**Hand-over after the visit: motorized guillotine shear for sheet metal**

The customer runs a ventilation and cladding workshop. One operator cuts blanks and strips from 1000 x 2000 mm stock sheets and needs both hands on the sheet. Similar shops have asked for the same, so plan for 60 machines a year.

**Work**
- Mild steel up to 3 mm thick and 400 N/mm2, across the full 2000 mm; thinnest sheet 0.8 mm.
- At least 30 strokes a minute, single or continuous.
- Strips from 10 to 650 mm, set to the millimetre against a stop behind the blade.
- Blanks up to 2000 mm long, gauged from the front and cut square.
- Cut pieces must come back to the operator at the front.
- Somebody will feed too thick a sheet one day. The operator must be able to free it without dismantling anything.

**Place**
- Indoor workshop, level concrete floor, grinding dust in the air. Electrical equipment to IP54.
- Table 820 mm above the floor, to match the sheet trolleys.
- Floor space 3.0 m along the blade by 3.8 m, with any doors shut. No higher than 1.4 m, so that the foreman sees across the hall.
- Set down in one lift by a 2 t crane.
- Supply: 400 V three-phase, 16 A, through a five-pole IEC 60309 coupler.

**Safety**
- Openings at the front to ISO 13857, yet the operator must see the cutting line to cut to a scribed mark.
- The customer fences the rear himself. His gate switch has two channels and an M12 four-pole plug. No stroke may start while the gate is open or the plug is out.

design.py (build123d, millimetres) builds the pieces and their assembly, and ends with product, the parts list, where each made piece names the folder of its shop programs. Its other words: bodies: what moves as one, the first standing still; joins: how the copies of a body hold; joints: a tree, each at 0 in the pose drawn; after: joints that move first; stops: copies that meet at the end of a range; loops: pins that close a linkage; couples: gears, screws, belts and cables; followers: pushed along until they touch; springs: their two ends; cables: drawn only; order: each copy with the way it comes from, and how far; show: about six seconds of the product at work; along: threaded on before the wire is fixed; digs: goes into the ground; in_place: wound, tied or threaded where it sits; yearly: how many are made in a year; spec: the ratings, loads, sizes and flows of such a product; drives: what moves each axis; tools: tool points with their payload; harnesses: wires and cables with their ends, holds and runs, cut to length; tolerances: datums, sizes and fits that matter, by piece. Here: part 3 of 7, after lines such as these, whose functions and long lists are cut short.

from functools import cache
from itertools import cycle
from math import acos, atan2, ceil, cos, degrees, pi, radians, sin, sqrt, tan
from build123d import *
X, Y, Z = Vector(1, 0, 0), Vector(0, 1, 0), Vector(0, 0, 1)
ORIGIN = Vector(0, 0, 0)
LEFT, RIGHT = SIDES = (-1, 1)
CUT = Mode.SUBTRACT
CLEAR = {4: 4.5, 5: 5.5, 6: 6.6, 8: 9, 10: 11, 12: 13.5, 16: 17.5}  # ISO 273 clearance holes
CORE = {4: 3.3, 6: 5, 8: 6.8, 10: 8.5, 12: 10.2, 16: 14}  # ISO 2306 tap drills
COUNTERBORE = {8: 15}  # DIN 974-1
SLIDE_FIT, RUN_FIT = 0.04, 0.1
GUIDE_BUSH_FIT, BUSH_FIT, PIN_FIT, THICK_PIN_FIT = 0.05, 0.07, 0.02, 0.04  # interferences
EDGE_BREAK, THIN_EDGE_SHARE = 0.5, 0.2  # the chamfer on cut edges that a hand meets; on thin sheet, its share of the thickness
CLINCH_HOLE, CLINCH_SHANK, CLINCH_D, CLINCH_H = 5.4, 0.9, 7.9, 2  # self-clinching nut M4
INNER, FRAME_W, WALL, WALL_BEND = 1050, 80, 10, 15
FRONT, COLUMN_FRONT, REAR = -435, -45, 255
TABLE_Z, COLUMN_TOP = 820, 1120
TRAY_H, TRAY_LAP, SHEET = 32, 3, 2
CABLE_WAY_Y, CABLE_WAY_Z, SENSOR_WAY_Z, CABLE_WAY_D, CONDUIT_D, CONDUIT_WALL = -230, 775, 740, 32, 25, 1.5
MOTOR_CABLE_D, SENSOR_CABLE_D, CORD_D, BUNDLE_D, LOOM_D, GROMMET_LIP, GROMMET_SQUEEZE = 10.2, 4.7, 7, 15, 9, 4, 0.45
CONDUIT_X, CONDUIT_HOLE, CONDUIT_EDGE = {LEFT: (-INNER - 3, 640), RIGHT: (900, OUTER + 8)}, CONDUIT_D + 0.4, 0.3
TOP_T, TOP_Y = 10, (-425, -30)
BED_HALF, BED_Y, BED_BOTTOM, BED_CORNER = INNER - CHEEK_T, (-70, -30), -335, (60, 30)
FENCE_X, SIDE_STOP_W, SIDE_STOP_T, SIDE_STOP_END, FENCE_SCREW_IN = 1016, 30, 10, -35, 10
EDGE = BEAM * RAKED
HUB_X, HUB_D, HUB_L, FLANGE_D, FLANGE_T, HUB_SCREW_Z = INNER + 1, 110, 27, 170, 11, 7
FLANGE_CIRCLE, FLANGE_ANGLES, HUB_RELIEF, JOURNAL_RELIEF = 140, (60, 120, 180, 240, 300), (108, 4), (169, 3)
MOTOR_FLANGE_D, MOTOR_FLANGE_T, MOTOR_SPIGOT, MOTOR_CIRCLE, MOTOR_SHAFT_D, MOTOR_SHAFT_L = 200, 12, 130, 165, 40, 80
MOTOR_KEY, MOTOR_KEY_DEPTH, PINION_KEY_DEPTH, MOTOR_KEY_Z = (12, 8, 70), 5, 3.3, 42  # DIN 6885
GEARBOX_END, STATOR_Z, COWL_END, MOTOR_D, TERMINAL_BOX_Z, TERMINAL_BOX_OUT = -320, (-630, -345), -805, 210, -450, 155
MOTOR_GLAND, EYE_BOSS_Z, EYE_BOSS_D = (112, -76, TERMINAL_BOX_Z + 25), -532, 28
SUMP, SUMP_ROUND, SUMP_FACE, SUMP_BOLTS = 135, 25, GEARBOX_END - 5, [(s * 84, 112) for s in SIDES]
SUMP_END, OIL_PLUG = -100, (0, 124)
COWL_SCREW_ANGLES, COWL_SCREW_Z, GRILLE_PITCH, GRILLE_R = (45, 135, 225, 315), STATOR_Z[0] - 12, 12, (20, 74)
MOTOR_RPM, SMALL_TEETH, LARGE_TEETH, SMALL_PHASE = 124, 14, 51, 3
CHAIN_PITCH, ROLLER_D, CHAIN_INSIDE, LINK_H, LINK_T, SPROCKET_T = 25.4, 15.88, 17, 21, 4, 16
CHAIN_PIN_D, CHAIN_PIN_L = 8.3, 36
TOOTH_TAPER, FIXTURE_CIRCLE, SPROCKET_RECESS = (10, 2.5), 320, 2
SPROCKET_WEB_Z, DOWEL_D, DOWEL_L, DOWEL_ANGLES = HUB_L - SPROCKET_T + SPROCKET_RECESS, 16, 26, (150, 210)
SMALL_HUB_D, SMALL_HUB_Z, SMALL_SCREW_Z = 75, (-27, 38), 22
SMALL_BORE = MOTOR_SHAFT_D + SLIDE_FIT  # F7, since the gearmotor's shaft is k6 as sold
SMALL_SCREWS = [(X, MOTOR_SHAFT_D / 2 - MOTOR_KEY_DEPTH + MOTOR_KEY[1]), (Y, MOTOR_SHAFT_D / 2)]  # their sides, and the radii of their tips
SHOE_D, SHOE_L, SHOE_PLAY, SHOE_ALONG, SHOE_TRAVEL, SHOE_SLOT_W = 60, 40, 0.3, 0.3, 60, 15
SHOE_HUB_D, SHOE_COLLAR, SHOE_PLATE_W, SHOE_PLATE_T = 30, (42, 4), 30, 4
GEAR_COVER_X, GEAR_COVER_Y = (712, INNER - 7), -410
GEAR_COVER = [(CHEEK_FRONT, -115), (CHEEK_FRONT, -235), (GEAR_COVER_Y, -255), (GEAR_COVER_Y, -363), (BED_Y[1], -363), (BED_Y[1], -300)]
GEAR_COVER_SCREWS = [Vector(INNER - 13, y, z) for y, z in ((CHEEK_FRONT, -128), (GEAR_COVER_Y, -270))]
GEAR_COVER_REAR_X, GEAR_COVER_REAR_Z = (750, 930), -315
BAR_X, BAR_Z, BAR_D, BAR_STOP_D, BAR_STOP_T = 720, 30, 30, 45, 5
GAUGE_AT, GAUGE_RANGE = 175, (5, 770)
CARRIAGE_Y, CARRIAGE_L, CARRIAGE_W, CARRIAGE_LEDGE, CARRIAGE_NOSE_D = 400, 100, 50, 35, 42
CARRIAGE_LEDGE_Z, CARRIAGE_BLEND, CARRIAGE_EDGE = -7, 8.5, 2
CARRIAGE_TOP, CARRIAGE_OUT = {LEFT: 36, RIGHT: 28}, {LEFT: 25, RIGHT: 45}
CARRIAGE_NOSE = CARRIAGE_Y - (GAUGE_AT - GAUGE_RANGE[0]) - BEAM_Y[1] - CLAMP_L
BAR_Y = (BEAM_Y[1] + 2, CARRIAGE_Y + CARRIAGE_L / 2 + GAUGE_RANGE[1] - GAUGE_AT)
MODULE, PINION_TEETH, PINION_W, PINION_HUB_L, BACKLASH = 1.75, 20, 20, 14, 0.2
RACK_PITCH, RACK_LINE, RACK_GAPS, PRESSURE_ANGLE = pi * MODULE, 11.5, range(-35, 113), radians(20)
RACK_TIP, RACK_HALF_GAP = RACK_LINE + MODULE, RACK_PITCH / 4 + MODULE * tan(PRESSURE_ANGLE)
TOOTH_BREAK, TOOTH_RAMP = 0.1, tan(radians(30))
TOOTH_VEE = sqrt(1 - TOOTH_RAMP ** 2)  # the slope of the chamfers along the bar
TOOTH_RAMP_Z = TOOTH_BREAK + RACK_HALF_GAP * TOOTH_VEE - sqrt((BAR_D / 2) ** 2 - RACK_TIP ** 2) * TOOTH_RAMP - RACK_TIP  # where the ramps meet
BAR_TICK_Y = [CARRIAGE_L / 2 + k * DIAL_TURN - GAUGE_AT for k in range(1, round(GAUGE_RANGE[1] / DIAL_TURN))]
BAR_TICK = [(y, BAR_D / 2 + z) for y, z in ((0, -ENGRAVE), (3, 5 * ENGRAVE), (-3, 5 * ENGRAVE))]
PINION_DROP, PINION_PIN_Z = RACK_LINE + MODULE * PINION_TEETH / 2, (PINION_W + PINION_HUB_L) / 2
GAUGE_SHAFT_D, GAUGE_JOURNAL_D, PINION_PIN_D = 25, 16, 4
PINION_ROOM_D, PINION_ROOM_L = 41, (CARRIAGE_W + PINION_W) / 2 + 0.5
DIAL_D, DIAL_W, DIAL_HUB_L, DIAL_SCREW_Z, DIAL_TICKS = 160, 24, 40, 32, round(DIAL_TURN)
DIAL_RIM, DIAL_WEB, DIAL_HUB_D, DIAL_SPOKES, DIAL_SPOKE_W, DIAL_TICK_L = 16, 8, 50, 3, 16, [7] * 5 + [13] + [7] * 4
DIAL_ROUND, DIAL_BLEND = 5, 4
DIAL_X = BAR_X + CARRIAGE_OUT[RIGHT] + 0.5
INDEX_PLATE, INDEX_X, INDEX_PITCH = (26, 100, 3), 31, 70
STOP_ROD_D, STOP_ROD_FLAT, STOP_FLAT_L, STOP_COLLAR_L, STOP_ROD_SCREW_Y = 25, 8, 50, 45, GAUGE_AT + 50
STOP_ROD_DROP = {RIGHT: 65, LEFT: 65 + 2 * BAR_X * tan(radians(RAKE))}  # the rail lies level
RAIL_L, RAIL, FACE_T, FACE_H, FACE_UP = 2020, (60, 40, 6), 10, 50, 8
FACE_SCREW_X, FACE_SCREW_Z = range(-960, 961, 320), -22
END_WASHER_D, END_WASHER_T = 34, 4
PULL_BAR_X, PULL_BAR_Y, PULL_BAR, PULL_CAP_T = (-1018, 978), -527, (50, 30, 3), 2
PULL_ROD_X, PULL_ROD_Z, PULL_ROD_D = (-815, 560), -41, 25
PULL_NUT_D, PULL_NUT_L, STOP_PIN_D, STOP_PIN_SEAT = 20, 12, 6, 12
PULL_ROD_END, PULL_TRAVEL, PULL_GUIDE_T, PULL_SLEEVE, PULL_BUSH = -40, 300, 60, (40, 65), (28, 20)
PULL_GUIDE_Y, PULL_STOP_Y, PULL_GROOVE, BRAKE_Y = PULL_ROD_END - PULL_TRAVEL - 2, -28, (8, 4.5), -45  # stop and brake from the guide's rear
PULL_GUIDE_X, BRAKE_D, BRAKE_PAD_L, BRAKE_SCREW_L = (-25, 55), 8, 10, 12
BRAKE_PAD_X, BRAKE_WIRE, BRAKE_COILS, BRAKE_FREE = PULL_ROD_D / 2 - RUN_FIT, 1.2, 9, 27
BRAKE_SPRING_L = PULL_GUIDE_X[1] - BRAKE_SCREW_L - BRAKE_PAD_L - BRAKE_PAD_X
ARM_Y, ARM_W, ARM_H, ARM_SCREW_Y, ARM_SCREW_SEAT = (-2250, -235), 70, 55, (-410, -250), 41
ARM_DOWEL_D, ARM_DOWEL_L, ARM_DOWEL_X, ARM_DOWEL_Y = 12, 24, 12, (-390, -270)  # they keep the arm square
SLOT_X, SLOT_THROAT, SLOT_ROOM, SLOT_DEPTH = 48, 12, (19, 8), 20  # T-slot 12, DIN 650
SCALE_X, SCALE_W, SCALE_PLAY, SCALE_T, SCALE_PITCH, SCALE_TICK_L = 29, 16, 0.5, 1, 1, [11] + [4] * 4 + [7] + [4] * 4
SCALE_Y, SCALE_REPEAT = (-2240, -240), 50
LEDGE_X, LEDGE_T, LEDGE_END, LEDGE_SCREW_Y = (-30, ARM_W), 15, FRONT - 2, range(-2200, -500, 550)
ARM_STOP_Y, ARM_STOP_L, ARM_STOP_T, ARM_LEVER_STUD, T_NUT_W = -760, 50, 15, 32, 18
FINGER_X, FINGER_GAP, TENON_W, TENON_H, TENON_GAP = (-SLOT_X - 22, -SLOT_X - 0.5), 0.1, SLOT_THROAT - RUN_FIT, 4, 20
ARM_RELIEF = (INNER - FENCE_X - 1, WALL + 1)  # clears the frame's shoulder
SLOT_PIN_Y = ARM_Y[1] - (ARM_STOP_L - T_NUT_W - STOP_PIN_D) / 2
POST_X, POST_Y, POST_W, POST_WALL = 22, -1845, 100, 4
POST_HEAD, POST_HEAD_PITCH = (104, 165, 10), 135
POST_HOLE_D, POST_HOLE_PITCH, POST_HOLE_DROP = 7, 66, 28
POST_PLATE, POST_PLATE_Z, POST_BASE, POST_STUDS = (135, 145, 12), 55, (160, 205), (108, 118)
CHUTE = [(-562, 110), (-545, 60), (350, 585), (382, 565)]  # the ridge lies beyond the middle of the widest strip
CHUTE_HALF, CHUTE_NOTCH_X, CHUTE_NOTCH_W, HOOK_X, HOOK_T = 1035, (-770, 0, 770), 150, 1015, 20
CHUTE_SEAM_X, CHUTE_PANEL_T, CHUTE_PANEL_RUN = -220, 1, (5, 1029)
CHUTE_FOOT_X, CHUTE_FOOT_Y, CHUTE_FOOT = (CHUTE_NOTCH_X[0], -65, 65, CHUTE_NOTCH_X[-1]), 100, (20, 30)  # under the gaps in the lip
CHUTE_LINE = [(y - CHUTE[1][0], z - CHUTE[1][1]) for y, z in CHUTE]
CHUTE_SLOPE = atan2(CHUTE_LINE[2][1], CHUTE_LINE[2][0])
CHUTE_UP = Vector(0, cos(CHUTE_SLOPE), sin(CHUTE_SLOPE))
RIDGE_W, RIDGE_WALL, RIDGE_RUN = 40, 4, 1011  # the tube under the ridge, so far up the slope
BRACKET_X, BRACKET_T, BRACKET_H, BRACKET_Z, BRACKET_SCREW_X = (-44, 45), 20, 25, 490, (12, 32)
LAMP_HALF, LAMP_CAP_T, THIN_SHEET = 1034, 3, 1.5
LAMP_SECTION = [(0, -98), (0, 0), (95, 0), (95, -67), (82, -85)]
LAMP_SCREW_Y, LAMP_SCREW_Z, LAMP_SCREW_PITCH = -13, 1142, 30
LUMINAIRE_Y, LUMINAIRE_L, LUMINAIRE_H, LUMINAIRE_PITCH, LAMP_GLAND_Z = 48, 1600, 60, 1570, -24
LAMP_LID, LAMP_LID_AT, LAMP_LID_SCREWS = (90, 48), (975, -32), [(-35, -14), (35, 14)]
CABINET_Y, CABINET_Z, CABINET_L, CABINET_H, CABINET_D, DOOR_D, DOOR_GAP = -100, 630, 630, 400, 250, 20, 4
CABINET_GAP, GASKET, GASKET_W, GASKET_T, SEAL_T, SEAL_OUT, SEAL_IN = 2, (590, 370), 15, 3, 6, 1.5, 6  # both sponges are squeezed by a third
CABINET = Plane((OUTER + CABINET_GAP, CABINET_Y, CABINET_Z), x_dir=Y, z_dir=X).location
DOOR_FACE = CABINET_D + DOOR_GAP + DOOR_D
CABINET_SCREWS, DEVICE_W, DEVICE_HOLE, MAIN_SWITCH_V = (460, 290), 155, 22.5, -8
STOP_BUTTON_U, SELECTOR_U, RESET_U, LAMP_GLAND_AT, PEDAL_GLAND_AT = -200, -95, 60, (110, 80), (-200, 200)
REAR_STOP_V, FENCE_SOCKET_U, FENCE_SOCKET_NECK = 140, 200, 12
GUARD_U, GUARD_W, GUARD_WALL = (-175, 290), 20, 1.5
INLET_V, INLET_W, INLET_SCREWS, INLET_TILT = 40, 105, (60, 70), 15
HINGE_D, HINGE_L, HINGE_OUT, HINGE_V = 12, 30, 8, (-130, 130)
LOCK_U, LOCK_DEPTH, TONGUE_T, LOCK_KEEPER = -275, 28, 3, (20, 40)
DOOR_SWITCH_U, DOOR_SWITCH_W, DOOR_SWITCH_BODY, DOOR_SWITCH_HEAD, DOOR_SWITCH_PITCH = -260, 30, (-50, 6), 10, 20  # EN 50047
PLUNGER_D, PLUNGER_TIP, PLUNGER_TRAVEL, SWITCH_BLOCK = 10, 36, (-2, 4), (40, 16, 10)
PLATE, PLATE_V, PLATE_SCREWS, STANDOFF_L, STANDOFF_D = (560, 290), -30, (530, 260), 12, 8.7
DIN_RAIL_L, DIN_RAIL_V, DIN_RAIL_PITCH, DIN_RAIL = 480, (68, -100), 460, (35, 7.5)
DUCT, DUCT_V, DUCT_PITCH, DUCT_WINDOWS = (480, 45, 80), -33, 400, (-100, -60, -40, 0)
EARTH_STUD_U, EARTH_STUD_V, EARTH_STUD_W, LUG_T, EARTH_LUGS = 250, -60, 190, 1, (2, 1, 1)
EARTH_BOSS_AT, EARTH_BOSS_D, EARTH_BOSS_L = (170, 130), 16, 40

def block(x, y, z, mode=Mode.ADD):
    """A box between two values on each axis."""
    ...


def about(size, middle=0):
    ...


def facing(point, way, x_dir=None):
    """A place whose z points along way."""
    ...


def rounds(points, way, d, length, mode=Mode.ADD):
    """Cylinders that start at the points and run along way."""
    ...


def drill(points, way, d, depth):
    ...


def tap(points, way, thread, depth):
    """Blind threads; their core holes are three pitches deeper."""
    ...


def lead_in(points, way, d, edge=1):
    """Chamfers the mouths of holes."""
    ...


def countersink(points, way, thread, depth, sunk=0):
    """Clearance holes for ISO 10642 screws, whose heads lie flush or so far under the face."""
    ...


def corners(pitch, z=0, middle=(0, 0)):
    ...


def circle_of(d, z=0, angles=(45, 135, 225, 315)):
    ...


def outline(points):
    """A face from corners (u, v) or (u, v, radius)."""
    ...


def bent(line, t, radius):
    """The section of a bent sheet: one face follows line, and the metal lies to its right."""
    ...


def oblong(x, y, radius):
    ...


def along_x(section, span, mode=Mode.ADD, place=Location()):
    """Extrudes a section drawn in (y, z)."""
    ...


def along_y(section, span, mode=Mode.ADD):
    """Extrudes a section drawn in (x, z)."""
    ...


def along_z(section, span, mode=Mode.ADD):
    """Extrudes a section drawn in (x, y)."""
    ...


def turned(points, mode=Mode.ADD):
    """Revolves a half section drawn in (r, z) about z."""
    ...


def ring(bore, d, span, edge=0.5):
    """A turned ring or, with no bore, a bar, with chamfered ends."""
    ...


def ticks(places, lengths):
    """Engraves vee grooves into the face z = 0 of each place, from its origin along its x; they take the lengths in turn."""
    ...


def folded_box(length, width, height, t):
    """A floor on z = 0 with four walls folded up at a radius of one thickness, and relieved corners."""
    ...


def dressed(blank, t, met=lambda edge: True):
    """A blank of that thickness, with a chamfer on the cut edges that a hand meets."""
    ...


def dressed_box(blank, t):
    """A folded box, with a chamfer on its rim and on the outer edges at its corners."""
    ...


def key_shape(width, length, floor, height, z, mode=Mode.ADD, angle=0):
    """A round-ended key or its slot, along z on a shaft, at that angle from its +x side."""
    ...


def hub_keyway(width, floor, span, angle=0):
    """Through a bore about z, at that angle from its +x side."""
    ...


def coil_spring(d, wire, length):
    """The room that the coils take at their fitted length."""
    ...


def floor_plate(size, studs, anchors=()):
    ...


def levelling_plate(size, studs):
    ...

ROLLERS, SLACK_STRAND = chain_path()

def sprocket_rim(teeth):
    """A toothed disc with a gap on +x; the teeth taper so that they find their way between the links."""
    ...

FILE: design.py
def make_large_sprocket():
    """Five screws hold it to the eccentric's flange, and two dowels carry the torque"""
    with BuildPart() as sprocket:
        sprocket_rim(LARGE_TEETH)
        web, seat = -SPROCKET_T / 2, SPROCKET_T / 2 - SPROCKET_RECESS
        drill([Z * seat], Z, FLANGE_D + 2, SPROCKET_RECESS)
        drill([Z * web], Z, HUB_D, SPROCKET_T)
        for z, way in ((web, Z), (seat, -Z)):
            lead_in([Z * z], way, HUB_D)
        drill(circle_of(FLANGE_CIRCLE, web, FLANGE_ANGLES), Z, CLEAR[10], SPROCKET_T)
        drill(circle_of(FLANGE_CIRCLE, web, DOWEL_ANGLES), Z, DOWEL_D - THICK_PIN_FIT, SPROCKET_T)
        drill(circle_of(FIXTURE_CIRCLE, web), Z, CLEAR[6], SPROCKET_T)  # they hold it on the mill
    return sprocket.part


def make_small_sprocket():
    """It is slid onto the gearmotor's shaft by hand, flush with its end, so that no force goes through the gearbox's bearings. The key's flank
    bears 150 N/mm2 in a full cut. One set screw holds the key down, and one at a right angle to it takes up the play"""
    with BuildPart() as sprocket:
        sprocket_rim(SMALL_TEETH)
        ring(SMALL_BORE, SMALL_HUB_D, SMALL_HUB_Z, 1)
        fillet(sprocket.edges().filter_by(GeomType.CIRCLE).filter_by(lambda e: e.radius == SMALL_HUB_D / 2).sort_by_distance(ORIGIN)[:2], 1)
        drill([(0, 0, -SPROCKET_T / 2)], Z, SMALL_BORE, SPROCKET_T)
        hub_keyway(MOTOR_KEY[0], MOTOR_SHAFT_D / 2 + PINION_KEY_DEPTH, SMALL_HUB_Z)
        for way, _ in SMALL_SCREWS:
            drill([Z * SMALL_SCREW_Z], way, 8, SMALL_HUB_D / 2)
    return sprocket.part


def make_chain():
    """It is closed by a connecting link. New, it is 2 longer than its path, which the shoe takes up; its strands are drawn straight"""
    links = list(zip(ROLLERS, ROLLERS[1:] + ROLLERS[:1]))
    with BuildPart() as chain:
        for layer in (0, 1):
            with BuildSketch(mode=Mode.PRIVATE) as plates:
                with Locations(*[Location((a + b) / 2, degrees(atan2((b - a).Y, (b - a).X))) for a, b in links[layer::2]]):
                    SlotCenterToCenter(CHAIN_PITCH, LINK_H - 3 * layer)
            inside = CHAIN_INSIDE / 2 + layer * LINK_T
            for s in SIDES:
                along_z(plates.sketch, (s * inside, s * (inside + LINK_T)))
        rounds([p - Z * CHAIN_INSIDE / 2 for p in ROLLERS], Z, ROLLER_D, CHAIN_INSIDE)
        rounds([p - Z * CHAIN_PIN_L / 2 for p in ROLLERS], Z, CHAIN_PIN_D, CHAIN_PIN_L)
    return chain.part


def make_chain_shoe():
    """It is pushed down the slot in the cheek to take up the chain's slack"""
    with BuildPart() as shoe:
        ring(SHOE_HUB_D, SHOE_D, (0, SHOE_L))
    return shoe.part


def make_shoe_hub():
    """It is longer than the shoe, so that the bolt clamps steel only"""
    with BuildPart() as hub:
        seat, (collar, thick) = SHOE_L + SHOE_PLAY, SHOE_COLLAR
        ring(0, SHOE_HUB_D - SHOE_PLAY, (0, seat + thick))
        ring(0, collar, (seat, seat + thick))
        drill([ORIGIN], Z, CORE[12], seat + thick)
        drill([ORIGIN], Z, 12, SHOE_L / 2)
    return hub.part


def make_shoe_plate():
    """It covers the slot wherever the shoe stands"""
    with BuildPart() as plate:
        along_z(oblong(about(2 * SHOE_TRAVEL + SHOE_PLATE_W), about(SHOE_PLATE_W), 5), (0, SHOE_PLATE_T))
        drill([ORIGIN], Z, CLEAR[12], SHOE_PLATE_T)
    return plate.part


def make_gearmotor_case():
    """From the flange's face; the terminal box lies toward +x, the gearbox's oil sump toward +y."""
    with BuildPart() as case:
        r, flange, spigot = MOTOR_D / 2, MOTOR_FLANGE_D / 2, (MOTOR_SPIGOT - SLIDE_FIT) / 2
        turned([(0, 3.5), (spigot - 0.5, 3.5), (spigot, 3), (spigot, 0), (flange, 0), (flange, -MOTOR_FLANGE_T), (66, -MOTOR_FLANGE_T),
                (66, -62, 6), (r, -62, 20), (r, GEARBOX_END), (r + 8, GEARBOX_END, 2), (r + 8, STATOR_Z[1], 6), (r - 18, STATOR_Z[1]),
                (r - 18, STATOR_Z[0]), (r, STATOR_Z[0]), (r, COWL_END + 25, 20), (r - 20, COWL_END, 8), (0, COWL_END)])
        along_z(oblong(about(MOTOR_D - 2), (-SUMP_ROUND, SUMP), SUMP_ROUND), (SUMP_FACE, SUMP_END))
        with Locations(*[(*spot, SUMP_FACE) for spot in (*SUMP_BOLTS, OIL_PLUG)]):
            hexagon(ACROSS_FLATS[8], (-HEX_HEAD_H[8], 0))
        with PolarLocations(0, 36):
            block((r - 20, r - 3), about(4), STATOR_Z)
        along_x(oblong(about(104), about(112, TERMINAL_BOX_Z), 10), (60, TERMINAL_BOX_OUT - 14))
        along_x(oblong(about(110), about(118, TERMINAL_BOX_Z), 13), (TERMINAL_BOX_OUT - 14, TERMINAL_BOX_OUT))
        lid_screws = [(TERMINAL_BOX_OUT - 4, u, v) for u, v, _ in corners((88, 96), middle=(0, TERMINAL_BOX_Z))]
        drill(lid_screws, X, 11, 4)
        cowl_screws = [Rot(0, 0, angle) * facing((r - 1, 0, COWL_SCREW_Z), X) for angle in COWL_SCREW_ANGLES]
        with Locations(*[facing(point, X) for point in lid_screws], *cowl_screws):
            hexagon(ACROSS_FLATS[4], (0, 3.5))
        block((r - 20, r - 1), about(70), about(36, STATOR_Z[0] + 55))
        rounds([(r + 3, 0, EYE_BOSS_Z)], -X, EYE_BOSS_D, 25)
        drill([(r + 3, 0, EYE_BOSS_Z)], -X, CORE[12], 16)  # takes a lifting eye
        grid = [k * GRILLE_PITCH for k in range(-6, 7)]
        with Locations(*[(u, v, COWL_END) for u in grid for v in grid if GRILLE_R[0] < sqrt(u * u + v * v) < GRILLE_R[1]]):
            Box(9, 9, 12, mode=CUT)
        rounds([MOTOR_GLAND], Y, 24, 24)
        drill(circle_of(MOTOR_CIRCLE), -Z, CLEAR[10], MOTOR_FLANGE_T)
        drill([(0, 0, 3.5)], -Z, MOTOR_SHAFT_D, 63.5)
    return case.part


def make_gearmotor_shaft():
    with BuildPart() as shaft:
        ring(0, MOTOR_SHAFT_D - SLIDE_FIT, (-60, MOTOR_SHAFT_L), 1)
        ring(0, MOTOR_SHAFT_D, (4, MOTOR_SHAFT_L), 1)
        key_shape(MOTOR_KEY[0], MOTOR_KEY[2], MOTOR_SHAFT_D / 2 - MOTOR_KEY_DEPTH, MOTOR_KEY[1], MOTOR_KEY_Z, CUT)
    return shaft.part


def make_motor_key():
    with BuildPart() as key:
        width, height, length = MOTOR_KEY
        key_shape(width, length, 0, height, 0)
    return key.part


def gear_cover_blank():
    with BuildPart() as cover:
        along_x(bent(GEAR_COVER, SHEET, SHEET), GEAR_COVER_X)
        block((BED_HALF - 1, INNER), about(4 * SHEET, BED_Y[1]), (BED_BOTTOM - 1, 0), CUT)
        drill(GEAR_COVER_SCREWS, -Y, CLEAR[6], SHEET)
        drill([(x, BED_Y[1], GEAR_COVER_REAR_Z) for x in GEAR_COVER_REAR_X], Y, CLEAR[6], SHEET)
    return cover.part


def make_gear_cover():
    return dressed(gear_cover_blank(), SHEET)


# Back gauge

CARRIAGE = {s: EDGE * Pos(s * BAR_X, CARRIAGE_Y, BAR_Z) for s in SIDES}
STOP_ROD = {s: (CARRIAGE[s] * Pos(0, 0, -STOP_ROD_DROP[s])).position for s in SIDES}
RAIL_CORNER = Pos(0, GAUGE_AT + FACE_T, STOP_ROD[RIGHT].Z + STOP_ROD_FLAT + RAIL[2])

def make_gauge_bar():
    """A round rack with its teeth underneath, from the gap in which the pinion stands. The carriage's rear face passes a tick at each turn of the dial."""
    with BuildPart() as bar:
        rounds([(0, BAR_Y[0] - CARRIAGE_Y, 0)], Y, BAR_D - SLIDE_FIT, BAR_Y[1] - BAR_Y[0])
        chamfer(bar.edges().filter_by(GeomType.CIRCLE), 1)
        flank = [(RACK_PITCH / 4 - up * tan(PRESSURE_ANGLE), up - RACK_LINE) for up in (1.25 * MODULE, RACK_LINE - BAR_D / 2)]
        gap = outline(flank + [(-y, z) for y, z in flank[::-1]])
        along_x(Sketch([Pos(k * RACK_PITCH, 0) * gap for k in RACK_GAPS]), about(BAR_D), CUT)
        block(about(BAR_D), [y - CARRIAGE_Y for y in BAR_Y], (-BAR_D, -RACK_TIP), CUT)
        vee = outline([(y, TOOTH_RAMP_Z - abs(y) * TOOTH_VEE) for y in (0, *about(0.9 * RACK_PITCH))])
        vees = [Plane.YZ * Pos(k * RACK_PITCH, 0) * vee.face() for k in RACK_GAPS]
        for side in SIDES:
            extrude(vees, BAR_D, dir=(side, 0, TOOTH_RAMP), mode=CUT)
        along_x(Sketch([Pos(y, 0) * outline(BAR_TICK) for y in BAR_TICK_Y]), about(BAR_D), CUT)
        tap([(0, BAR_Y[1] - CARRIAGE_Y, 0)], -Y, 10, 18)
    return bar.part


def make_bar_end_stop():
    return make_washer(CLEAR[10], BAR_STOP_D, BAR_STOP_T)


def make_gauge_pinion():
    pitch = MODULE * PINION_TEETH / 2
    base, root, tip = pitch * cos(PRESSURE_ANGLE), pitch - 1.25 * MODULE, pitch + MODULE

    def flank_point(radius, middle, side):
        roll = acos(min(base / radius, 1))
        half = (RACK_PITCH / 2 - BACKLASH) / (2 * pitch) + tan(PRESSURE_ANGLE) - PRESSURE_ANGLE - tan(roll) + roll
        return radius * cos(middle + side * half), radius * sin(middle + side * half)

    with BuildPart() as pinion:
        with BuildSketch():
            with BuildLine():
                step = 2 * pi / PINION_TEETH
                for middle in (k * step for k in range(PINION_TEETH)):
                    for s in SIDES:
                        Line(flank_point(root, middle, s), flank_point(base, middle, s))
                        Spline([flank_point(base + (tip - base) * (k / 4) ** 2, middle, s) for k in range(5)])
                    RadiusArc(flank_point(tip, middle, -1), flank_point(tip, middle, 1), -tip)
                    RadiusArc(flank_point(root, middle, 1), flank_point(root, middle + step, -1), -root)
            make_face()
        extrude(amount=PINION_W / 2, both=True)
        rounds([(0, 0, PINION_W / 2)], Z, 26, PINION_HUB_L)
        drill([(0, 0, -PINION_W / 2)], Z, GAUGE_JOURNAL_D, PINION_W + PINION_HUB_L)
        drill([(0, -tip, PINION_PIN_Z)], Y, PINION_PIN_D - PIN_FIT, 2 * tip)
    return pinion.part


def make_gauge_shaft():
    with BuildPart() as shaft:
        ring(0, GAUGE_SHAFT_D, about(2 * (BAR_X - PINION_W / 2 - PINION_HUB_L)))
        ring(0, GAUGE_JOURNAL_D - SLIDE_FIT, (-BAR_X - CARRIAGE_OUT[LEFT] - 1, DIAL_X + DIAL_HUB_L))
        drill([(0, -GAUGE_SHAFT_D / 2, s * (BAR_X - PINION_PIN_Z)) for s in SIDES], Y, PINION_PIN_D - PIN_FIT, GAUGE_SHAFT_D)
    return shaft.part


def carriage(side):
    """From the bar's axis, over the pinion."""
    with BuildPart() as body:
        inside, top, half = -side * CARRIAGE_W / 2, CARRIAGE_TOP[side], CARRIAGE_L / 2
        across = (inside, side * CARRIAGE_OUT[side])
        block(across, about(CARRIAGE_L), (-STOP_ROD_DROP[side] - 22, top))
        if side == RIGHT:
            with BuildSketch(Plane.XZ.offset(half)) as ledge:
                add(oblong((inside - CARRIAGE_LEDGE, across[1]), (CARRIAGE_LEDGE_Z, top), 0))
                Circle(CARRIAGE_NOSE_D / 2)
                fillet([v for v in ledge.vertices() if abs(v.X) < CARRIAGE_NOSE_D / 2], CARRIAGE_BLEND)
            extrude(amount=CARRIAGE_LEDGE)
            block((inside - CARRIAGE_LEDGE, inside), about(CARRIAGE_L), (CARRIAGE_LEDGE_Z, top))
            rounds([ORIGIN], -Y, CARRIAGE_NOSE_D, CARRIAGE_NOSE)
            drill([(0, -half, 0)], -Y, BAR_D + 1, CARRIAGE_NOSE)
            tap([(INDEX_X, y, top) for y in about(INDEX_PITCH)], -Z, 4, 10)
        chamfer(body.faces().sort_by(Axis.Z)[-1].outer_wire().edges(), CARRIAGE_EDGE)
        drill([(0, half, 0)], -Y, BAR_D, CARRIAGE_L)
        drill([(0, half, -STOP_ROD_DROP[side])], -Y, STOP_ROD_D, CARRIAGE_L)
        drill([(inside, 0, -PINION_DROP)], X * side, PINION_ROOM_D, PINION_ROOM_L)
        drill([(inside, 0, -PINION_DROP)], X * side, GAUGE_JOURNAL_D, CARRIAGE_L)
        drill([ORIGIN], Z, 10, top)
    return body.part


def make_left_carriage():
    return carriage(LEFT)


def make_right_carriage():
    return carriage(RIGHT)


def make_dial_wheel():
    """One tick is one millimetre of the gauge's travel."""
    with BuildPart() as wheel:
        r, bore = DIAL_D / 2, GAUGE_JOURNAL_D / 2
        turned([(bore, 0), (r, 0), (r, DIAL_W, DIAL_ROUND), (r - DIAL_RIM, DIAL_W, DIAL_ROUND), (r - DIAL_RIM, DIAL_WEB, DIAL_BLEND),
                (DIAL_HUB_D / 2, DIAL_WEB, DIAL_BLEND), (DIAL_HUB_D / 2, DIAL_HUB_L, 1), (bore, DIAL_HUB_L)])
        with BuildSketch() as windows:
            Circle(r - DIAL_RIM - 5)
            Circle(DIAL_HUB_D / 2 + 5, mode=CUT)
            with PolarLocations(r / 2, DIAL_SPOKES):
                Rectangle(r, DIAL_SPOKE_W, mode=CUT)
            fillet(windows.vertices(), 8)
        extrude(amount=DIAL_W, mode=CUT)
        ticks([Rot(0, 0, 360 * k / DIAL_TICKS) * Pos(r, 0, 0) * Rot(0, 180, 0) for k in range(DIAL_TICKS)], DIAL_TICK_L)
        drill([(0, 0, DIAL_SCREW_Z)], X, 6, DIAL_HUB_D / 2)
    return wheel.part


def make_index_plate():
    with BuildPart() as plate:
        width, length, thick = INDEX_PLATE
        along_z(oblong(about(width), about(length), 2), (0, thick))
        ticks([(0, 0, thick)], [width / 2])
        drill([(0, y, 0) for y in about(INDEX_PITCH)], Z, CLEAR[4], thick)
    return plate.part


def make_stop_rod():
    """From the middle of its seat in the carriage."""
    with BuildPart() as rod:
        half, screw = CARRIAGE_L / 2, STOP_ROD_SCREW_Y - CARRIAGE_Y
        tip = screw - STOP_FLAT_L / 2
        rounds([(0, tip, 0)], Y, STOP_ROD_D - SLIDE_FIT, half - 1 - tip)
        rounds([(0, -half, 0)], -Y, END_WASHER_D, STOP_COLLAR_L)
        chamfer(rod.edges().filter_by(GeomType.CIRCLE).sort_by(Axis.Y)[-1], 1)
        block(about(STOP_ROD_D), about(STOP_FLAT_L, screw), (STOP_ROD_FLAT, STOP_ROD_D), CUT)
        drill([(0, screw, STOP_ROD_FLAT)], -Z, 8, STOP_ROD_D)
        tap([(0, half - 1, 0)], -Y, 8, 18)
    return rod.part


def make_end_washer():
    return make_washer(CLEAR[8], END_WASHER_D, END_WASHER_T)


def make_stop_rail():
    """An angle, from its outer corner."""
    with BuildPart() as rail:
        width, height, wall = RAIL
        along_x(outline([(0, 0), (0, -height), (wall, -height), (wall, -wall), (width, -wall), (width, 0)]), about(RAIL_L))
        drill([(STOP_ROD[s].X, STOP_ROD_SCREW_Y - GAUGE_AT - FACE_T, 0) for s in SIDES], -Z, CLEAR[8], wall)
        drill([(x, 0, FACE_SCREW_Z) for x in FACE_SCREW_X], Y, 6, wall)
    return rail.part


def make_stop_face():
    with BuildPart() as strip:
        block(about(RAIL_L), (-FACE_T, 0), (FACE_UP - FACE_H, FACE_UP))
        countersink([(x, -FACE_T, FACE_SCREW_Z) for x in FACE_SCREW_X], Y, 6, FACE_T)
    return strip.part


def make_clamp_lever(stud):
    """Adjustable clamping lever M10, from the underside of its hub."""
    with BuildPart() as lever:
        turned([(0, -stud), (4, -stud), (5, 1 - stud), (5, 0), (9, 0), (9, 10), (12, 14), (11, 38, 5), (0, 38)])
        along_y(outline([(0, 22), (80, 42, 2), (84, 36, 2), (92, 39, 3), (89, 52, 4), (0, 35)]), about(12))
    return lever.part


# Pull-out support


def pull_bar_section(inset=0):
    width, height, wall = PULL_BAR
    return oblong(about(width - 2 * inset), (inset - height, -inset), 2 * wall - inset)


def make_pull_out_bar():
    with BuildPart() as bar:
        along_x(pull_bar_section(), PULL_BAR_X)
        along_x(pull_bar_section(PULL_BAR[2]), PULL_BAR_X, CUT)
        drill([(x, 0, -PULL_BAR[1]) for x in PULL_ROD_X], Z, PULL_NUT_D, PULL_BAR[2])
    return bar.part


def make_pull_out_nut():
    with BuildPart() as nut:
        ring(0, PULL_NUT_D, (0, PULL_NUT_L))
        drill([ORIGIN], Z, 6, PULL_NUT_L)
    return nut.part


def make_pull_out_cap():
    with BuildPart() as cap:
        along_x(pull_bar_section(), about(PULL_CAP_T))
    return cap.part


PULL_ROD_FLAT = -PULL_BAR[1] - PULL_ROD_Z
PULL_GROOVE_Y = [PULL_GUIDE_Y + PULL_STOP_Y - PULL_BAR_Y + y for y in (0, PULL_TRAVEL - (PULL_GROOVE[0] - 6) / 2)]


def make_pull_out_rod():
    """From the screw under the bar. The stop screw runs in the groove in its side, and meets its rear end."""
    with BuildPart() as rod:
        half, end = PULL_BAR[0] / 2, PULL_ROD_END - PULL_BAR_Y
        rounds([(0, -half, 0)], Y, PULL_ROD_D - RUN_FIT, half + end)
        chamfer(rod.edges().filter_by(GeomType.CIRCLE), 1)
        for s in SIDES:
            block(about(PULL_ROD_D), about(PULL_BAR[0]), (s * PULL_ROD_FLAT, s * PULL_ROD_D), CUT)
        drill([(0, 0, -PULL_ROD_FLAT)], Z, CLEAR[6], PULL_ROD_D)
        with BuildSketch(Plane.YZ.offset(-PULL_ROD_D / 2)):
            SlotCenterPoint((sum(PULL_GROOVE_Y) / 2, 0), (PULL_GROOVE_Y[1], 0), PULL_GROOVE[0])
        extrude(amount=PULL_GROOVE[1], mode=CUT)
    return rod.part


def make_brake_pad():
    with BuildPart() as pad:
        rounds([ORIGIN], Z, BRAKE_D, BRAKE_PAD_L)
    return pad.part


def make_brake_spring():
    return coil_spring(BRAKE_D, BRAKE_WIRE, BRAKE_SPRING_L)


# Squaring arm

POST = Pos(FENCE_X + POST_X, POST_Y, 0)
POST_HEAD_Z = TABLE_Z - LEDGE_T - POST_HEAD[2]


def arm_guide_blank():
    with BuildPart() as guide:
        block((0, ARM_W), ARM_Y, (0, ARM_H))
        floor = ARM_H - SLOT_DEPTH
        block(about(SLOT_THROAT, SLOT_X), ARM_Y, (floor, ARM_H), CUT)
        block(about(SLOT_ROOM[0], SLOT_X), ARM_Y, (floor, floor + SLOT_ROOM[1]), CUT)
        block(about(SCALE_W + SCALE_PLAY, SCALE_X), ARM_Y, (ARM_H - SCALE_T, ARM_H), CUT)
        block((ARM_RELIEF[0], ARM_W), (LEDGE_END, ARM_Y[1]), (0, ARM_RELIEF[1]), CUT)
        drill([(FENCE_SCREW_IN, y, 0) for y in ARM_SCREW_Y], Z, CLEAR[8], ARM_H)
        drill([(FENCE_SCREW_IN, y, ARM_SCREW_SEAT) for y in ARM_SCREW_Y], Z, COUNTERBORE[8], ARM_H)
        drill([(ARM_DOWEL_X, y, 0) for y in ARM_DOWEL_Y], Z, ARM_DOWEL_D - PIN_FIT, ARM_H)
        drill([(ARM_DOWEL_X, y, ARM_DOWEL_L - TOP_T) for y in ARM_DOWEL_Y], Z, CLEAR[ARM_DOWEL_D], ARM_H)
        tap([(ARM_W / 2, y, 0) for y in LEDGE_SCREW_Y], Z, 8, 14)
        drill([(SLOT_X, SLOT_PIN_Y, floor)], -Z, STOP_PIN_D - PIN_FIT, STOP_PIN_SEAT + 2)
    return guide.part


def open_guide_edge(edge):
    """Those of the top, its holes and the ends, but not where the scale lies."""
    x, y, z = (round(v, 3) for v in edge.center(CenterOf.MASS))
    return z == ARM_H and abs(x - SCALE_X) > SCALE_W / 2 + SCALE_PLAY or y in ARM_Y and (x in (0, ARM_W) or z == 0)


def make_arm_guide():
    with BuildPart() as guide:
        add(arm_guide_blank())
        chamfer(guide.edges().filter_by(open_guide_edge), EDGE_BREAK)
    return guide.part


def arm_ledge_blank():
    with BuildPart() as ledge:
        block(LEDGE_X, (ARM_Y[0], LEDGE_END), (-LEDGE_T, 0))
        countersink([(ARM_W / 2, y, -LEDGE_T) for y in LEDGE_SCREW_Y], Z, 8, LEDGE_T)
        drill([(POST_X, y, 0) for y in about(POST_HEAD_PITCH, POST_Y)], -Z, 8, LEDGE_T)
    return ledge.part


def make_arm_ledge():
    return dressed(arm_ledge_blank(), LEDGE_T)


def scale_blank(span):
    """The strip from half a pitch before one tick to half a pitch before another."""
    with BuildPart() as strip:
        block(about(SCALE_W), [y - SCALE_PITCH / 2 for y in span], (-SCALE_T, 0))
    return strip.part


def scale_strip(span):
    with BuildPart() as strip:
        add(scale_blank(span))
        chamfer(strip.edges().filter_by(Axis.Y).group_by(Axis.Z)[-1], EDGE_BREAK)
    return strip.part


def make_arm_scale():
    """Millimetres from the cutting line."""
    with BuildPart() as length:
        add(scale_strip((0, SCALE_REPEAT)))
        ticks([(-SCALE_W / 2, y, 0) for y in range(0, SCALE_REPEAT, SCALE_PITCH)], SCALE_TICK_L)
    with BuildPart() as rule:
        with Locations(*[(0, y) for y in range(*SCALE_Y, SCALE_REPEAT)]):
            add(length.part, clean=False)
    return rule.part


def make_arm_stop():
    """From the middle of the T-slot's mouth; its finger reaches down to the ledge. The scale is read at its rear face, which the sheet meets."""
    with BuildPart() as stop:
        block((FINGER_X[0], ARM_W - SLOT_X + 20), about(ARM_STOP_L), (0, ARM_STOP_T))
        block(FINGER_X, (0, ARM_STOP_L / 2), (FINGER_GAP - ARM_H, 0))
        block(about(TENON_W), about(ARM_STOP_L), (-TENON_H, 0))
        block(about(TENON_W), about(TENON_GAP), (-TENON_H, 0), CUT)
        drill([ORIGIN], Z, CLEAR[10], ARM_STOP_T)
    return stop.part


def make_t_nut():
    """DIN 508, slot 12, from the shoulders that bear."""
    with BuildPart() as nut:
        block(about(T_NUT_W), about(T_NUT_W), (-7, 0))
        block(about(SLOT_THROAT - 0.4), about(T_NUT_W), (0, 7))
        drill([(0, 0, -7)], Z, 10, 14)
    return nut.part


def make_post():
    with BuildPart() as post:
        length = POST_HEAD_Z - POST_PLATE_Z - POST_PLATE[2]
        along_z(oblong(about(POST_W), about(POST_W), 3 * POST_WALL), (0, length))
        along_z(oblong(about(POST_W - 2 * POST_WALL), about(POST_W - 2 * POST_WALL), 2 * POST_WALL), (0, length), CUT)
        drill([(-POST_W / 2, y, length - POST_HOLE_DROP) for y in about(POST_HOLE_PITCH)], X, POST_HOLE_D, POST_WALL)
    return post.part


def make_post_head():
    with BuildPart() as plate:
        along_z(oblong(about(POST_HEAD[0]), about(POST_HEAD[1]), 4), (0, POST_HEAD[2]))
        drill([(0, y, 0) for y in (0, *about(POST_HEAD_PITCH))], Z, CLEAR[8], POST_HEAD[2])  # the middle one vents the post
    return plate.part


def make_post_plate():
    return levelling_plate(POST_PLATE, POST_STUDS)


def make_post_base():
    return floor_plate(POST_BASE, POST_STUDS)


# Chute, from its low bend


def under_chute(y):
    return y, y * tan(CHUTE_SLOPE) - SHEET / cos(CHUTE_SLOPE)


def chute_tray_blank():
    """The gaps in the lip let a hand under the cut strips."""
    with BuildPart() as pan:
        along_x(bent(CHUTE_LINE, SHEET, SHEET), about(2 * CHUTE_HALF))
        with Locations(*[Pos(x, 0, 0) * Rot(degrees(CHUTE_SLOPE), 0, 0) for x in CHUTE_NOTCH_X]):
            block(about(CHUTE_NOTCH_W), (-10, CHUTE_PANEL_RUN[0]), (-10, 0), CUT)
            block(about(CHUTE_NOTCH_W), (-10, 30), (0, 60), CUT)
    return pan.part


def make_chute_tray():
    return dressed(chute_tray_blank(), SHEET)


CHUTE_PANEL_FOOT, CHUTE_PANEL_HEAD = (tuple(CHUTE_UP * run)[1:] for run in CHUTE_PANEL_RUN)


def chute_panel_blank(side):
    """The two panels line the tray, so that the strips slide and keep clear of its paint."""
    with BuildPart() as panel:
        line = [CHUTE_PANEL_HEAD, CHUTE_PANEL_FOOT] if side == LEFT else [CHUTE_PANEL_HEAD, *CHUTE_LINE[1::-1]]
        along_x(bent(line, CHUTE_PANEL_T, SHEET), (CHUTE_SEAM_X + side, side * CHUTE_HALF))
    return panel.part


def make_left_chute_panel():
    return dressed(chute_panel_blank(LEFT), CHUTE_PANEL_T)


def make_right_chute_panel():
    return dressed(chute_panel_blank(RIGHT), CHUTE_PANEL_T)


def make_chute_ridge():
    """A tube from hook to hook under the tray's ridge, on which the wide offcuts land"""
    with BuildPart() as tube:
        span, inside = about(2 * HOOK_X - HOOK_T), about(RIDGE_W - 2 * RIDGE_WALL)
        along_x(oblong(about(RIDGE_W), about(RIDGE_W), 2 * RIDGE_WALL), span)
        along_x(oblong(inside, inside, RIDGE_WALL), span, CUT)
    return tube.part


def make_chute_hook():
    with BuildPart() as hook:
        front, seat = REAR - CHUTE[1][0], BRACKET_Z + BRACKET_H / 2 - CHUTE[1][1]
        rear, ridge = front + BRACKET_T + 1, CHUTE_LINE[2][0]
        along_x(outline([under_chute(front - 35), (front - 35, seat), (rear, seat), (rear + 38, seat - 24, 3), (rear + 120, seat + 23, 3),
                         under_chute(ridge - 4)]), about(HOOK_T))
        tap([(0, front + BRACKET_T / 2, seat)], Z, 8, 14)
    return hook.part


def make_chute_foot():
    with BuildPart() as foot:
        floor, (front, rear) = -CHUTE[1][1], about(CHUTE_FOOT[1], CHUTE_FOOT_Y)
        along_x(outline([under_chute(front), (front, floor, 10), (rear, floor, 10), under_chute(rear + 30)]), about(CHUTE_FOOT[0]))
    return foot.part


def make_chute_bracket():
    with BuildPart() as bracket:
        block(BRACKET_X, (0, BRACKET_T), about(BRACKET_H))
        drill([(x, 0, 0) for x in BRACKET_SCREW_X], Y, CLEAR[8], BRACKET_T)
        drill([(x, BRACKET_T, 0) for x in BRACKET_SCREW_X], -Y, COUNTERBORE[8], 9)
        drill([(HOOK_X - INNER, BRACKET_T / 2, -BRACKET_H / 2)], Z, CLEAR[8], BRACKET_H)
    return bracket.part


# Lamp

LAMP_DEPTH = LAMP_SECTION[2][0]
LAMP_BLOCK_T = INNER - TRAY_LAP - LAMP_HALF - LAMP_CAP_T
LAMP_LID_HOLES = [(LAMP_LID_AT[0] + u, LAMP_DEPTH, LAMP_LID_AT[1] + v) for u, v in LAMP_LID_SCREWS]


def make_lamp_housing():
    with BuildPart() as housing:
        along_x(bent(LAMP_SECTION, SHEET, SHEET), about(2 * LAMP_HALF))
        drill(LAMP_LID_HOLES, -Y, CLINCH_HOLE, SHEET)
        along_y(oblong(about(54, LAMP_LID_AT[0]), about(34, LAMP_LID_AT[1]), 4), about(10, LAMP_DEPTH), CUT)  # reaches the gland's nut
    return housing.part


def lamp_cap(side):
    with BuildPart() as cap:
        along_x(outline([LAMP_SECTION[0], *[(*p, 2 * SHEET) for p in LAMP_SECTION[1:-1]], LAMP_SECTION[-1],
                         (LAMP_SECTION[-1][0], LAMP_SECTION[0][1])]), (0, side * LAMP_CAP_T))
        if side == RIGHT:
            drill([(0, LUMINAIRE_Y, LAMP_GLAND_Z)], X, 16.5, LAMP_CAP_T)
    return cap.part


def make_left_lamp_cap():
    return lamp_cap(LEFT)


def make_right_lamp_cap():
    return lamp_cap(RIGHT)


def make_lamp_block():
    with BuildPart() as spacer:
        block(about(50), about(25), (0, LAMP_BLOCK_T))
        drill([(x, 0, 0) for x in about(LAMP_SCREW_PITCH)], Z, 6, LAMP_BLOCK_T)
    return spacer.part


def make_lamp_lid():
    with BuildPart() as lid:
        along_y(oblong(about(LAMP_LID[0]), about(LAMP_LID[1]), 3), (0, THIN_SHEET))
        drill([(u, 0, v) for u, v in LAMP_LID_SCREWS], Y, CLEAR[4], THIN_SHEET)
    return lid.part


def make_luminaire():
    """A closed batten, from the middle of its back"""
    with BuildPart() as batten:
        block(about(LUMINAIRE_L), about(44), (-SHEET, 0))
        along_x(outline([(-22, 0), (-22, -LUMINAIRE_H, 10), (22, -LUMINAIRE_H, 10), (22, 0)]), about(1530))
        drill([(x, 0, 0) for x in about(LUMINAIRE_PITCH)], -Z, CLEAR[6], SHEET)
    return batten.part


# Cabinet

MAIN_SWITCH = facing((-CABINET_L / 2, MAIN_SWITCH_V, DEVICE_W), -X, Z)
STOP_BUTTON, SELECTOR, RESET = (facing((u, CABINET_H / 2, DEVICE_W), Y, X) for u in (STOP_BUTTON_U, SELECTOR_U, RESET_U))
REAR_STOP, FENCE_SOCKET = facing((CABINET_L / 2, REAR_STOP_V, DEVICE_W), X, Z), facing((FENCE_SOCKET_U, -CABINET_H / 2, DEVICE_W), -Y, X)
CABINET_GLANDS = [facing((LAMP_GLAND_AT[0], CABINET_H / 2, LAMP_GLAND_AT[1]), Y), facing((PEDAL_GLAND_AT[0], -CABINET_H / 2, PEDAL_GLAND_AT[1]), -Y)]
INLET = facing((CABINET_L / 2, INLET_V, INLET_W), X, -Z)
INLET_MOUTH = Pos(0, -42, 45) * Rot(90 - INLET_TILT, 0, 0)
HINGES = [facing((CABINET_L / 2 + HINGE_OUT, v, CABINET_D + DOOR_GAP / 2), Y, X) for v in HINGE_V]
LOCK = Pos(LOCK_U, 0, DOOR_FACE)
DOOR_SWITCH = Pos(DOOR_SWITCH_U, CABINET_H / 2 - THIN_SHEET - SWITCH_BLOCK[2], DOOR_FACE - THIN_SHEET - PLUNGER_TIP)
EARTH_STUDS = [facing((CABINET_L / 2, EARTH_STUD_V, EARTH_STUD_W), -X), facing((EARTH_STUD_U, EARTH_STUD_V, DOOR_FACE), -Z)]
RAIL_HOLES = [(u, v, 0) for u in about(DIN_RAIL_PITCH) for v in DIN_RAIL_V] + [(u, DUCT_V, 0) for u in about(DUCT_PITCH)]
BEHIND_SHEET = Pos(0, 0, -THIN_SHEET) * Rot(180, 0, 0)


def cabinet_blank():
    with BuildPart() as box:
        folded_box(CABINET_L, CABINET_H, CABINET_D, THIN_SHEET)
        drill(corners(CABINET_SCREWS), Z, CLEAR[8], THIN_SHEET)
        drill(corners(PLATE_SCREWS, middle=(0, PLATE_V)), Z, STANDOFF_D, THIN_SHEET)
        drill([(CABLE_WAY_Y - CABINET_Y, CABLE_WAY_Z - CABINET_Z, 0)], Z, CABLE_WAY_D, THIN_SHEET)
        drill([(*EARTH_BOSS_AT, 0)], Z, EARTH_BOSS_D + 10, THIN_SHEET)
        with Locations(MAIN_SWITCH, STOP_BUTTON, REAR_STOP, SELECTOR, RESET, INLET):
            drill([ORIGIN], -Z, DEVICE_HOLE, THIN_SHEET)  # 22 mm devices, IEC 60947-5-1
        with Locations(*CABINET_GLANDS, FENCE_SOCKET):
            drill([ORIGIN], -Z, 16.5, THIN_SHEET)
        with Locations(EARTH_STUDS[0]):
            drill([ORIGIN], Z, 6, THIN_SHEET)
        with Locations(INLET):
            drill(corners(INLET_SCREWS), -Z, CLEAR[4], THIN_SHEET)
    return box.part


def make_cabinet():
    return dressed_box(cabinet_blank(), THIN_SHEET)


def make_earth_boss():
    """It stands on the side frame and reaches into the cabinet, for the frame's own earth wire"""
    with BuildPart() as boss:
        rounds([ORIGIN], Z, EARTH_BOSS_D, EARTH_BOSS_L)
        tap([Z * EARTH_BOSS_L], -Z, 6, 12)
    return boss.part


def button_guard_blank():
    with BuildPart() as rail:
        along_x(oblong((0, GUARD_W), about(GUARD_W), 2 * GUARD_WALL), GUARD_U)
        along_x(oblong((GUARD_WALL, GUARD_W - GUARD_WALL), about(GUARD_W - 2 * GUARD_WALL), GUARD_WALL), GUARD_U, CUT)
    return rail.part


def make_button_guard():
    with BuildPart() as rail:
        add(button_guard_blank())
        chamfer(rail.faces().filter_by(Axis.X).edges(), THIN_EDGE_SHARE * GUARD_WALL)
    return rail.part


def cabinet_door_blank():
    """From the middle of its outer face."""
    with BuildPart() as door:
        folded_box(CABINET_L, CABINET_H, DOOR_D, THIN_SHEET)
        drill([(LOCK_U, 0, 0)], Z, DEVICE_HOLE, THIN_SHEET)
        drill([(EARTH_STUD_U, -EARTH_STUD_V, 0)], Z, 6, THIN_SHEET)
    return door.part


def make_cabinet_door():
    return dressed_box(cabinet_door_blank(), THIN_SHEET)


def make_door_seal():
    """An edge profile on the cabinet's rim, wide enough that the door's edge lands inside it"""
    with BuildPart() as seal:
        block(about(CABINET_L + 2 * SEAL_OUT), about(CABINET_H + 2 * SEAL_OUT), (0, SEAL_T))
        block(about(CABINET_L - 2 * THIN_SHEET), about(CABINET_H - 2 * THIN_SHEET), (-2, 0))
        block(about(CABINET_L - 2 * SEAL_IN), about(CABINET_H - 2 * SEAL_IN), (-2, SEAL_T), CUT)
    return seal.part


def make_cabinet_gasket():
    """Between cabinet and side frame, round all the holes in the cabinet's back"""
    with BuildPart() as gasket:
        thick = (-GASKET_T, 0)
        block(*[about(size) for size in GASKET], thick)
        block(*[about(size - 2 * GASKET_W) for size in GASKET], thick, CUT)
    return gasket.part


def make_conduit_grommet():
    """From the cabinet's back; it is squeezed between the conduit and the holes in frame and cabinet, and closes round the cables"""
    with BuildPart() as grommet:
        bore, r = CONDUIT_D / 2 - GROMMET_SQUEEZE, CABLE_WAY_D / 2 + GROMMET_SQUEEZE
        inside, mouth = -CABINET_GAP - WALL, CONDUIT_X[RIGHT][1] - CABINET.position.X
        turned([(bore, inside - 2), (r - 1, inside - 2), (r, inside), (r, THIN_SHEET), (r + 2, THIN_SHEET), (r + 2, mouth + GROMMET_LIP, 2),
                (BUNDLE_D / 2, mouth + GROMMET_LIP), (BUNDLE_D / 2, mouth), (bore, mouth)])
    return grommet.part

def make_hinge_pin_half():
    """Weld-on hinge, from the middle of its joint"""
    with BuildPart() as half:
        ring(0, HINGE_D, (-HINGE_L, 0), 1)
        ring(0, 7 - RUN_FIT, (-1, 20))
        block((-HINGE_OUT, 0), (2, 12), (-HINGE_L, -1))
    return half.part


def make_hinge_socket_half():
    with BuildPart() as half:
        ring(0, HINGE_D, (0, HINGE_L), 1)
        block((-HINGE_OUT, 0), (-12, -2), (1, HINGE_L))
        drill([ORIGIN], Z, 7, 22)
    return half.part


def make_lock_keeper():
    """An angle on the cabinet's wall, which the lock's tongue turns under"""
    with BuildPart() as keeper:
        along_y(bent([(0, SHEET - LOCK_KEEPER[0]), (0, SHEET), (LOCK_KEEPER[0], SHEET)], SHEET, SHEET), about(LOCK_KEEPER[1]))
    return keeper.part


def make_switch_block():
    """It carries the door switch under the cabinet's roof, which so stays whole"""
    with BuildPart() as pad:
        length, width, thick = SWITCH_BLOCK
        block(about(length), (0, thick), about(width))
        drill([(u, 0, 0) for u in about(DOOR_SWITCH_PITCH)], Y, 4, thick)
    return pad.part


def make_door_switch():
    """From the middle between its screws on its back. Both contacts open with the door"""
    with BuildPart() as switch:
        axis, head = (0, -DOOR_SWITCH_W / 2, 0), PLUNGER_TIP - DOOR_SWITCH_HEAD
        along_z(oblong(about(DOOR_SWITCH_W), (-DOOR_SWITCH_W, 0), 1), DOOR_SWITCH_BODY)
        rounds([axis], Z, 2 * PLUNGER_D, head)
        drill([axis], Z, PLUNGER_D, head)
        drill([(u, 0, 0) for u in about(DOOR_SWITCH_PITCH)], -Y, CLEAR[4], DOOR_SWITCH_W)
    return switch.part


def make_door_switch_plunger():
    with BuildPart() as plunger:
        r = (PLUNGER_D - RUN_FIT) / 2
        turned([(0, -PLUNGER_TRAVEL[0]), (r, -PLUNGER_TRAVEL[0]), (r, PLUNGER_TIP, 3), (0, PLUNGER_TIP)])
    return plunger.part


def bezel(d, height, neck=14):
    """The front of a 22 mm device, on the panel's face."""
    ring(0, d, (0, height), 1)
    rounds([ORIGIN], -Z, 22, neck)


def make_lock_housing():
    with BuildPart() as housing:
        bezel(28, 4, LOCK_DEPTH)
        drill([(0, 0, 4)], -Z, 12, LOCK_DEPTH + 4)
        drill([(0, 0, 4)], -Z, 17, 10)
    return housing.part


def make_lock_spindle():
    with BuildPart() as spindle:
        rounds([(0, 0, -6)], -Z, 12 - RUN_FIT, LOCK_DEPTH - 6)
        rounds([(0, 0, -6)], Z, 16, 2)
        block(about(8), about(8), (-LOCK_DEPTH - TONGUE_T, 3))
        drill([(0, 0, -LOCK_DEPTH - TONGUE_T)], Z, 6, 12)
    return spindle.part


def make_lock_tongue():
    with BuildPart() as tongue:
        along_z(oblong((-32, 9), about(18), 4), (-TONGUE_T, 0))
        block(about(8), about(8), (-TONGUE_T, 0), CUT)
        for s in SIDES:
            along_x(outline([(s * 3, 0), (s * 9, 0), (s * 9, -1.5)]), (-32, -12), CUT)
    return tongue.part


def make_lock_nut():
    with BuildPart() as nut:
        hexagon(27, (0, 5))
        drill([ORIGIN], Z, 22, 5)
    return nut.part


def make_main_switch_plate():
    with BuildPart() as plate:
        along_z(oblong(about(66), about(66), 6), (0, 8))
        rounds([ORIGIN], -Z, 22, 14)
        drill([(0, 0, 8)], -Z, 12, 18)
    return plate.part
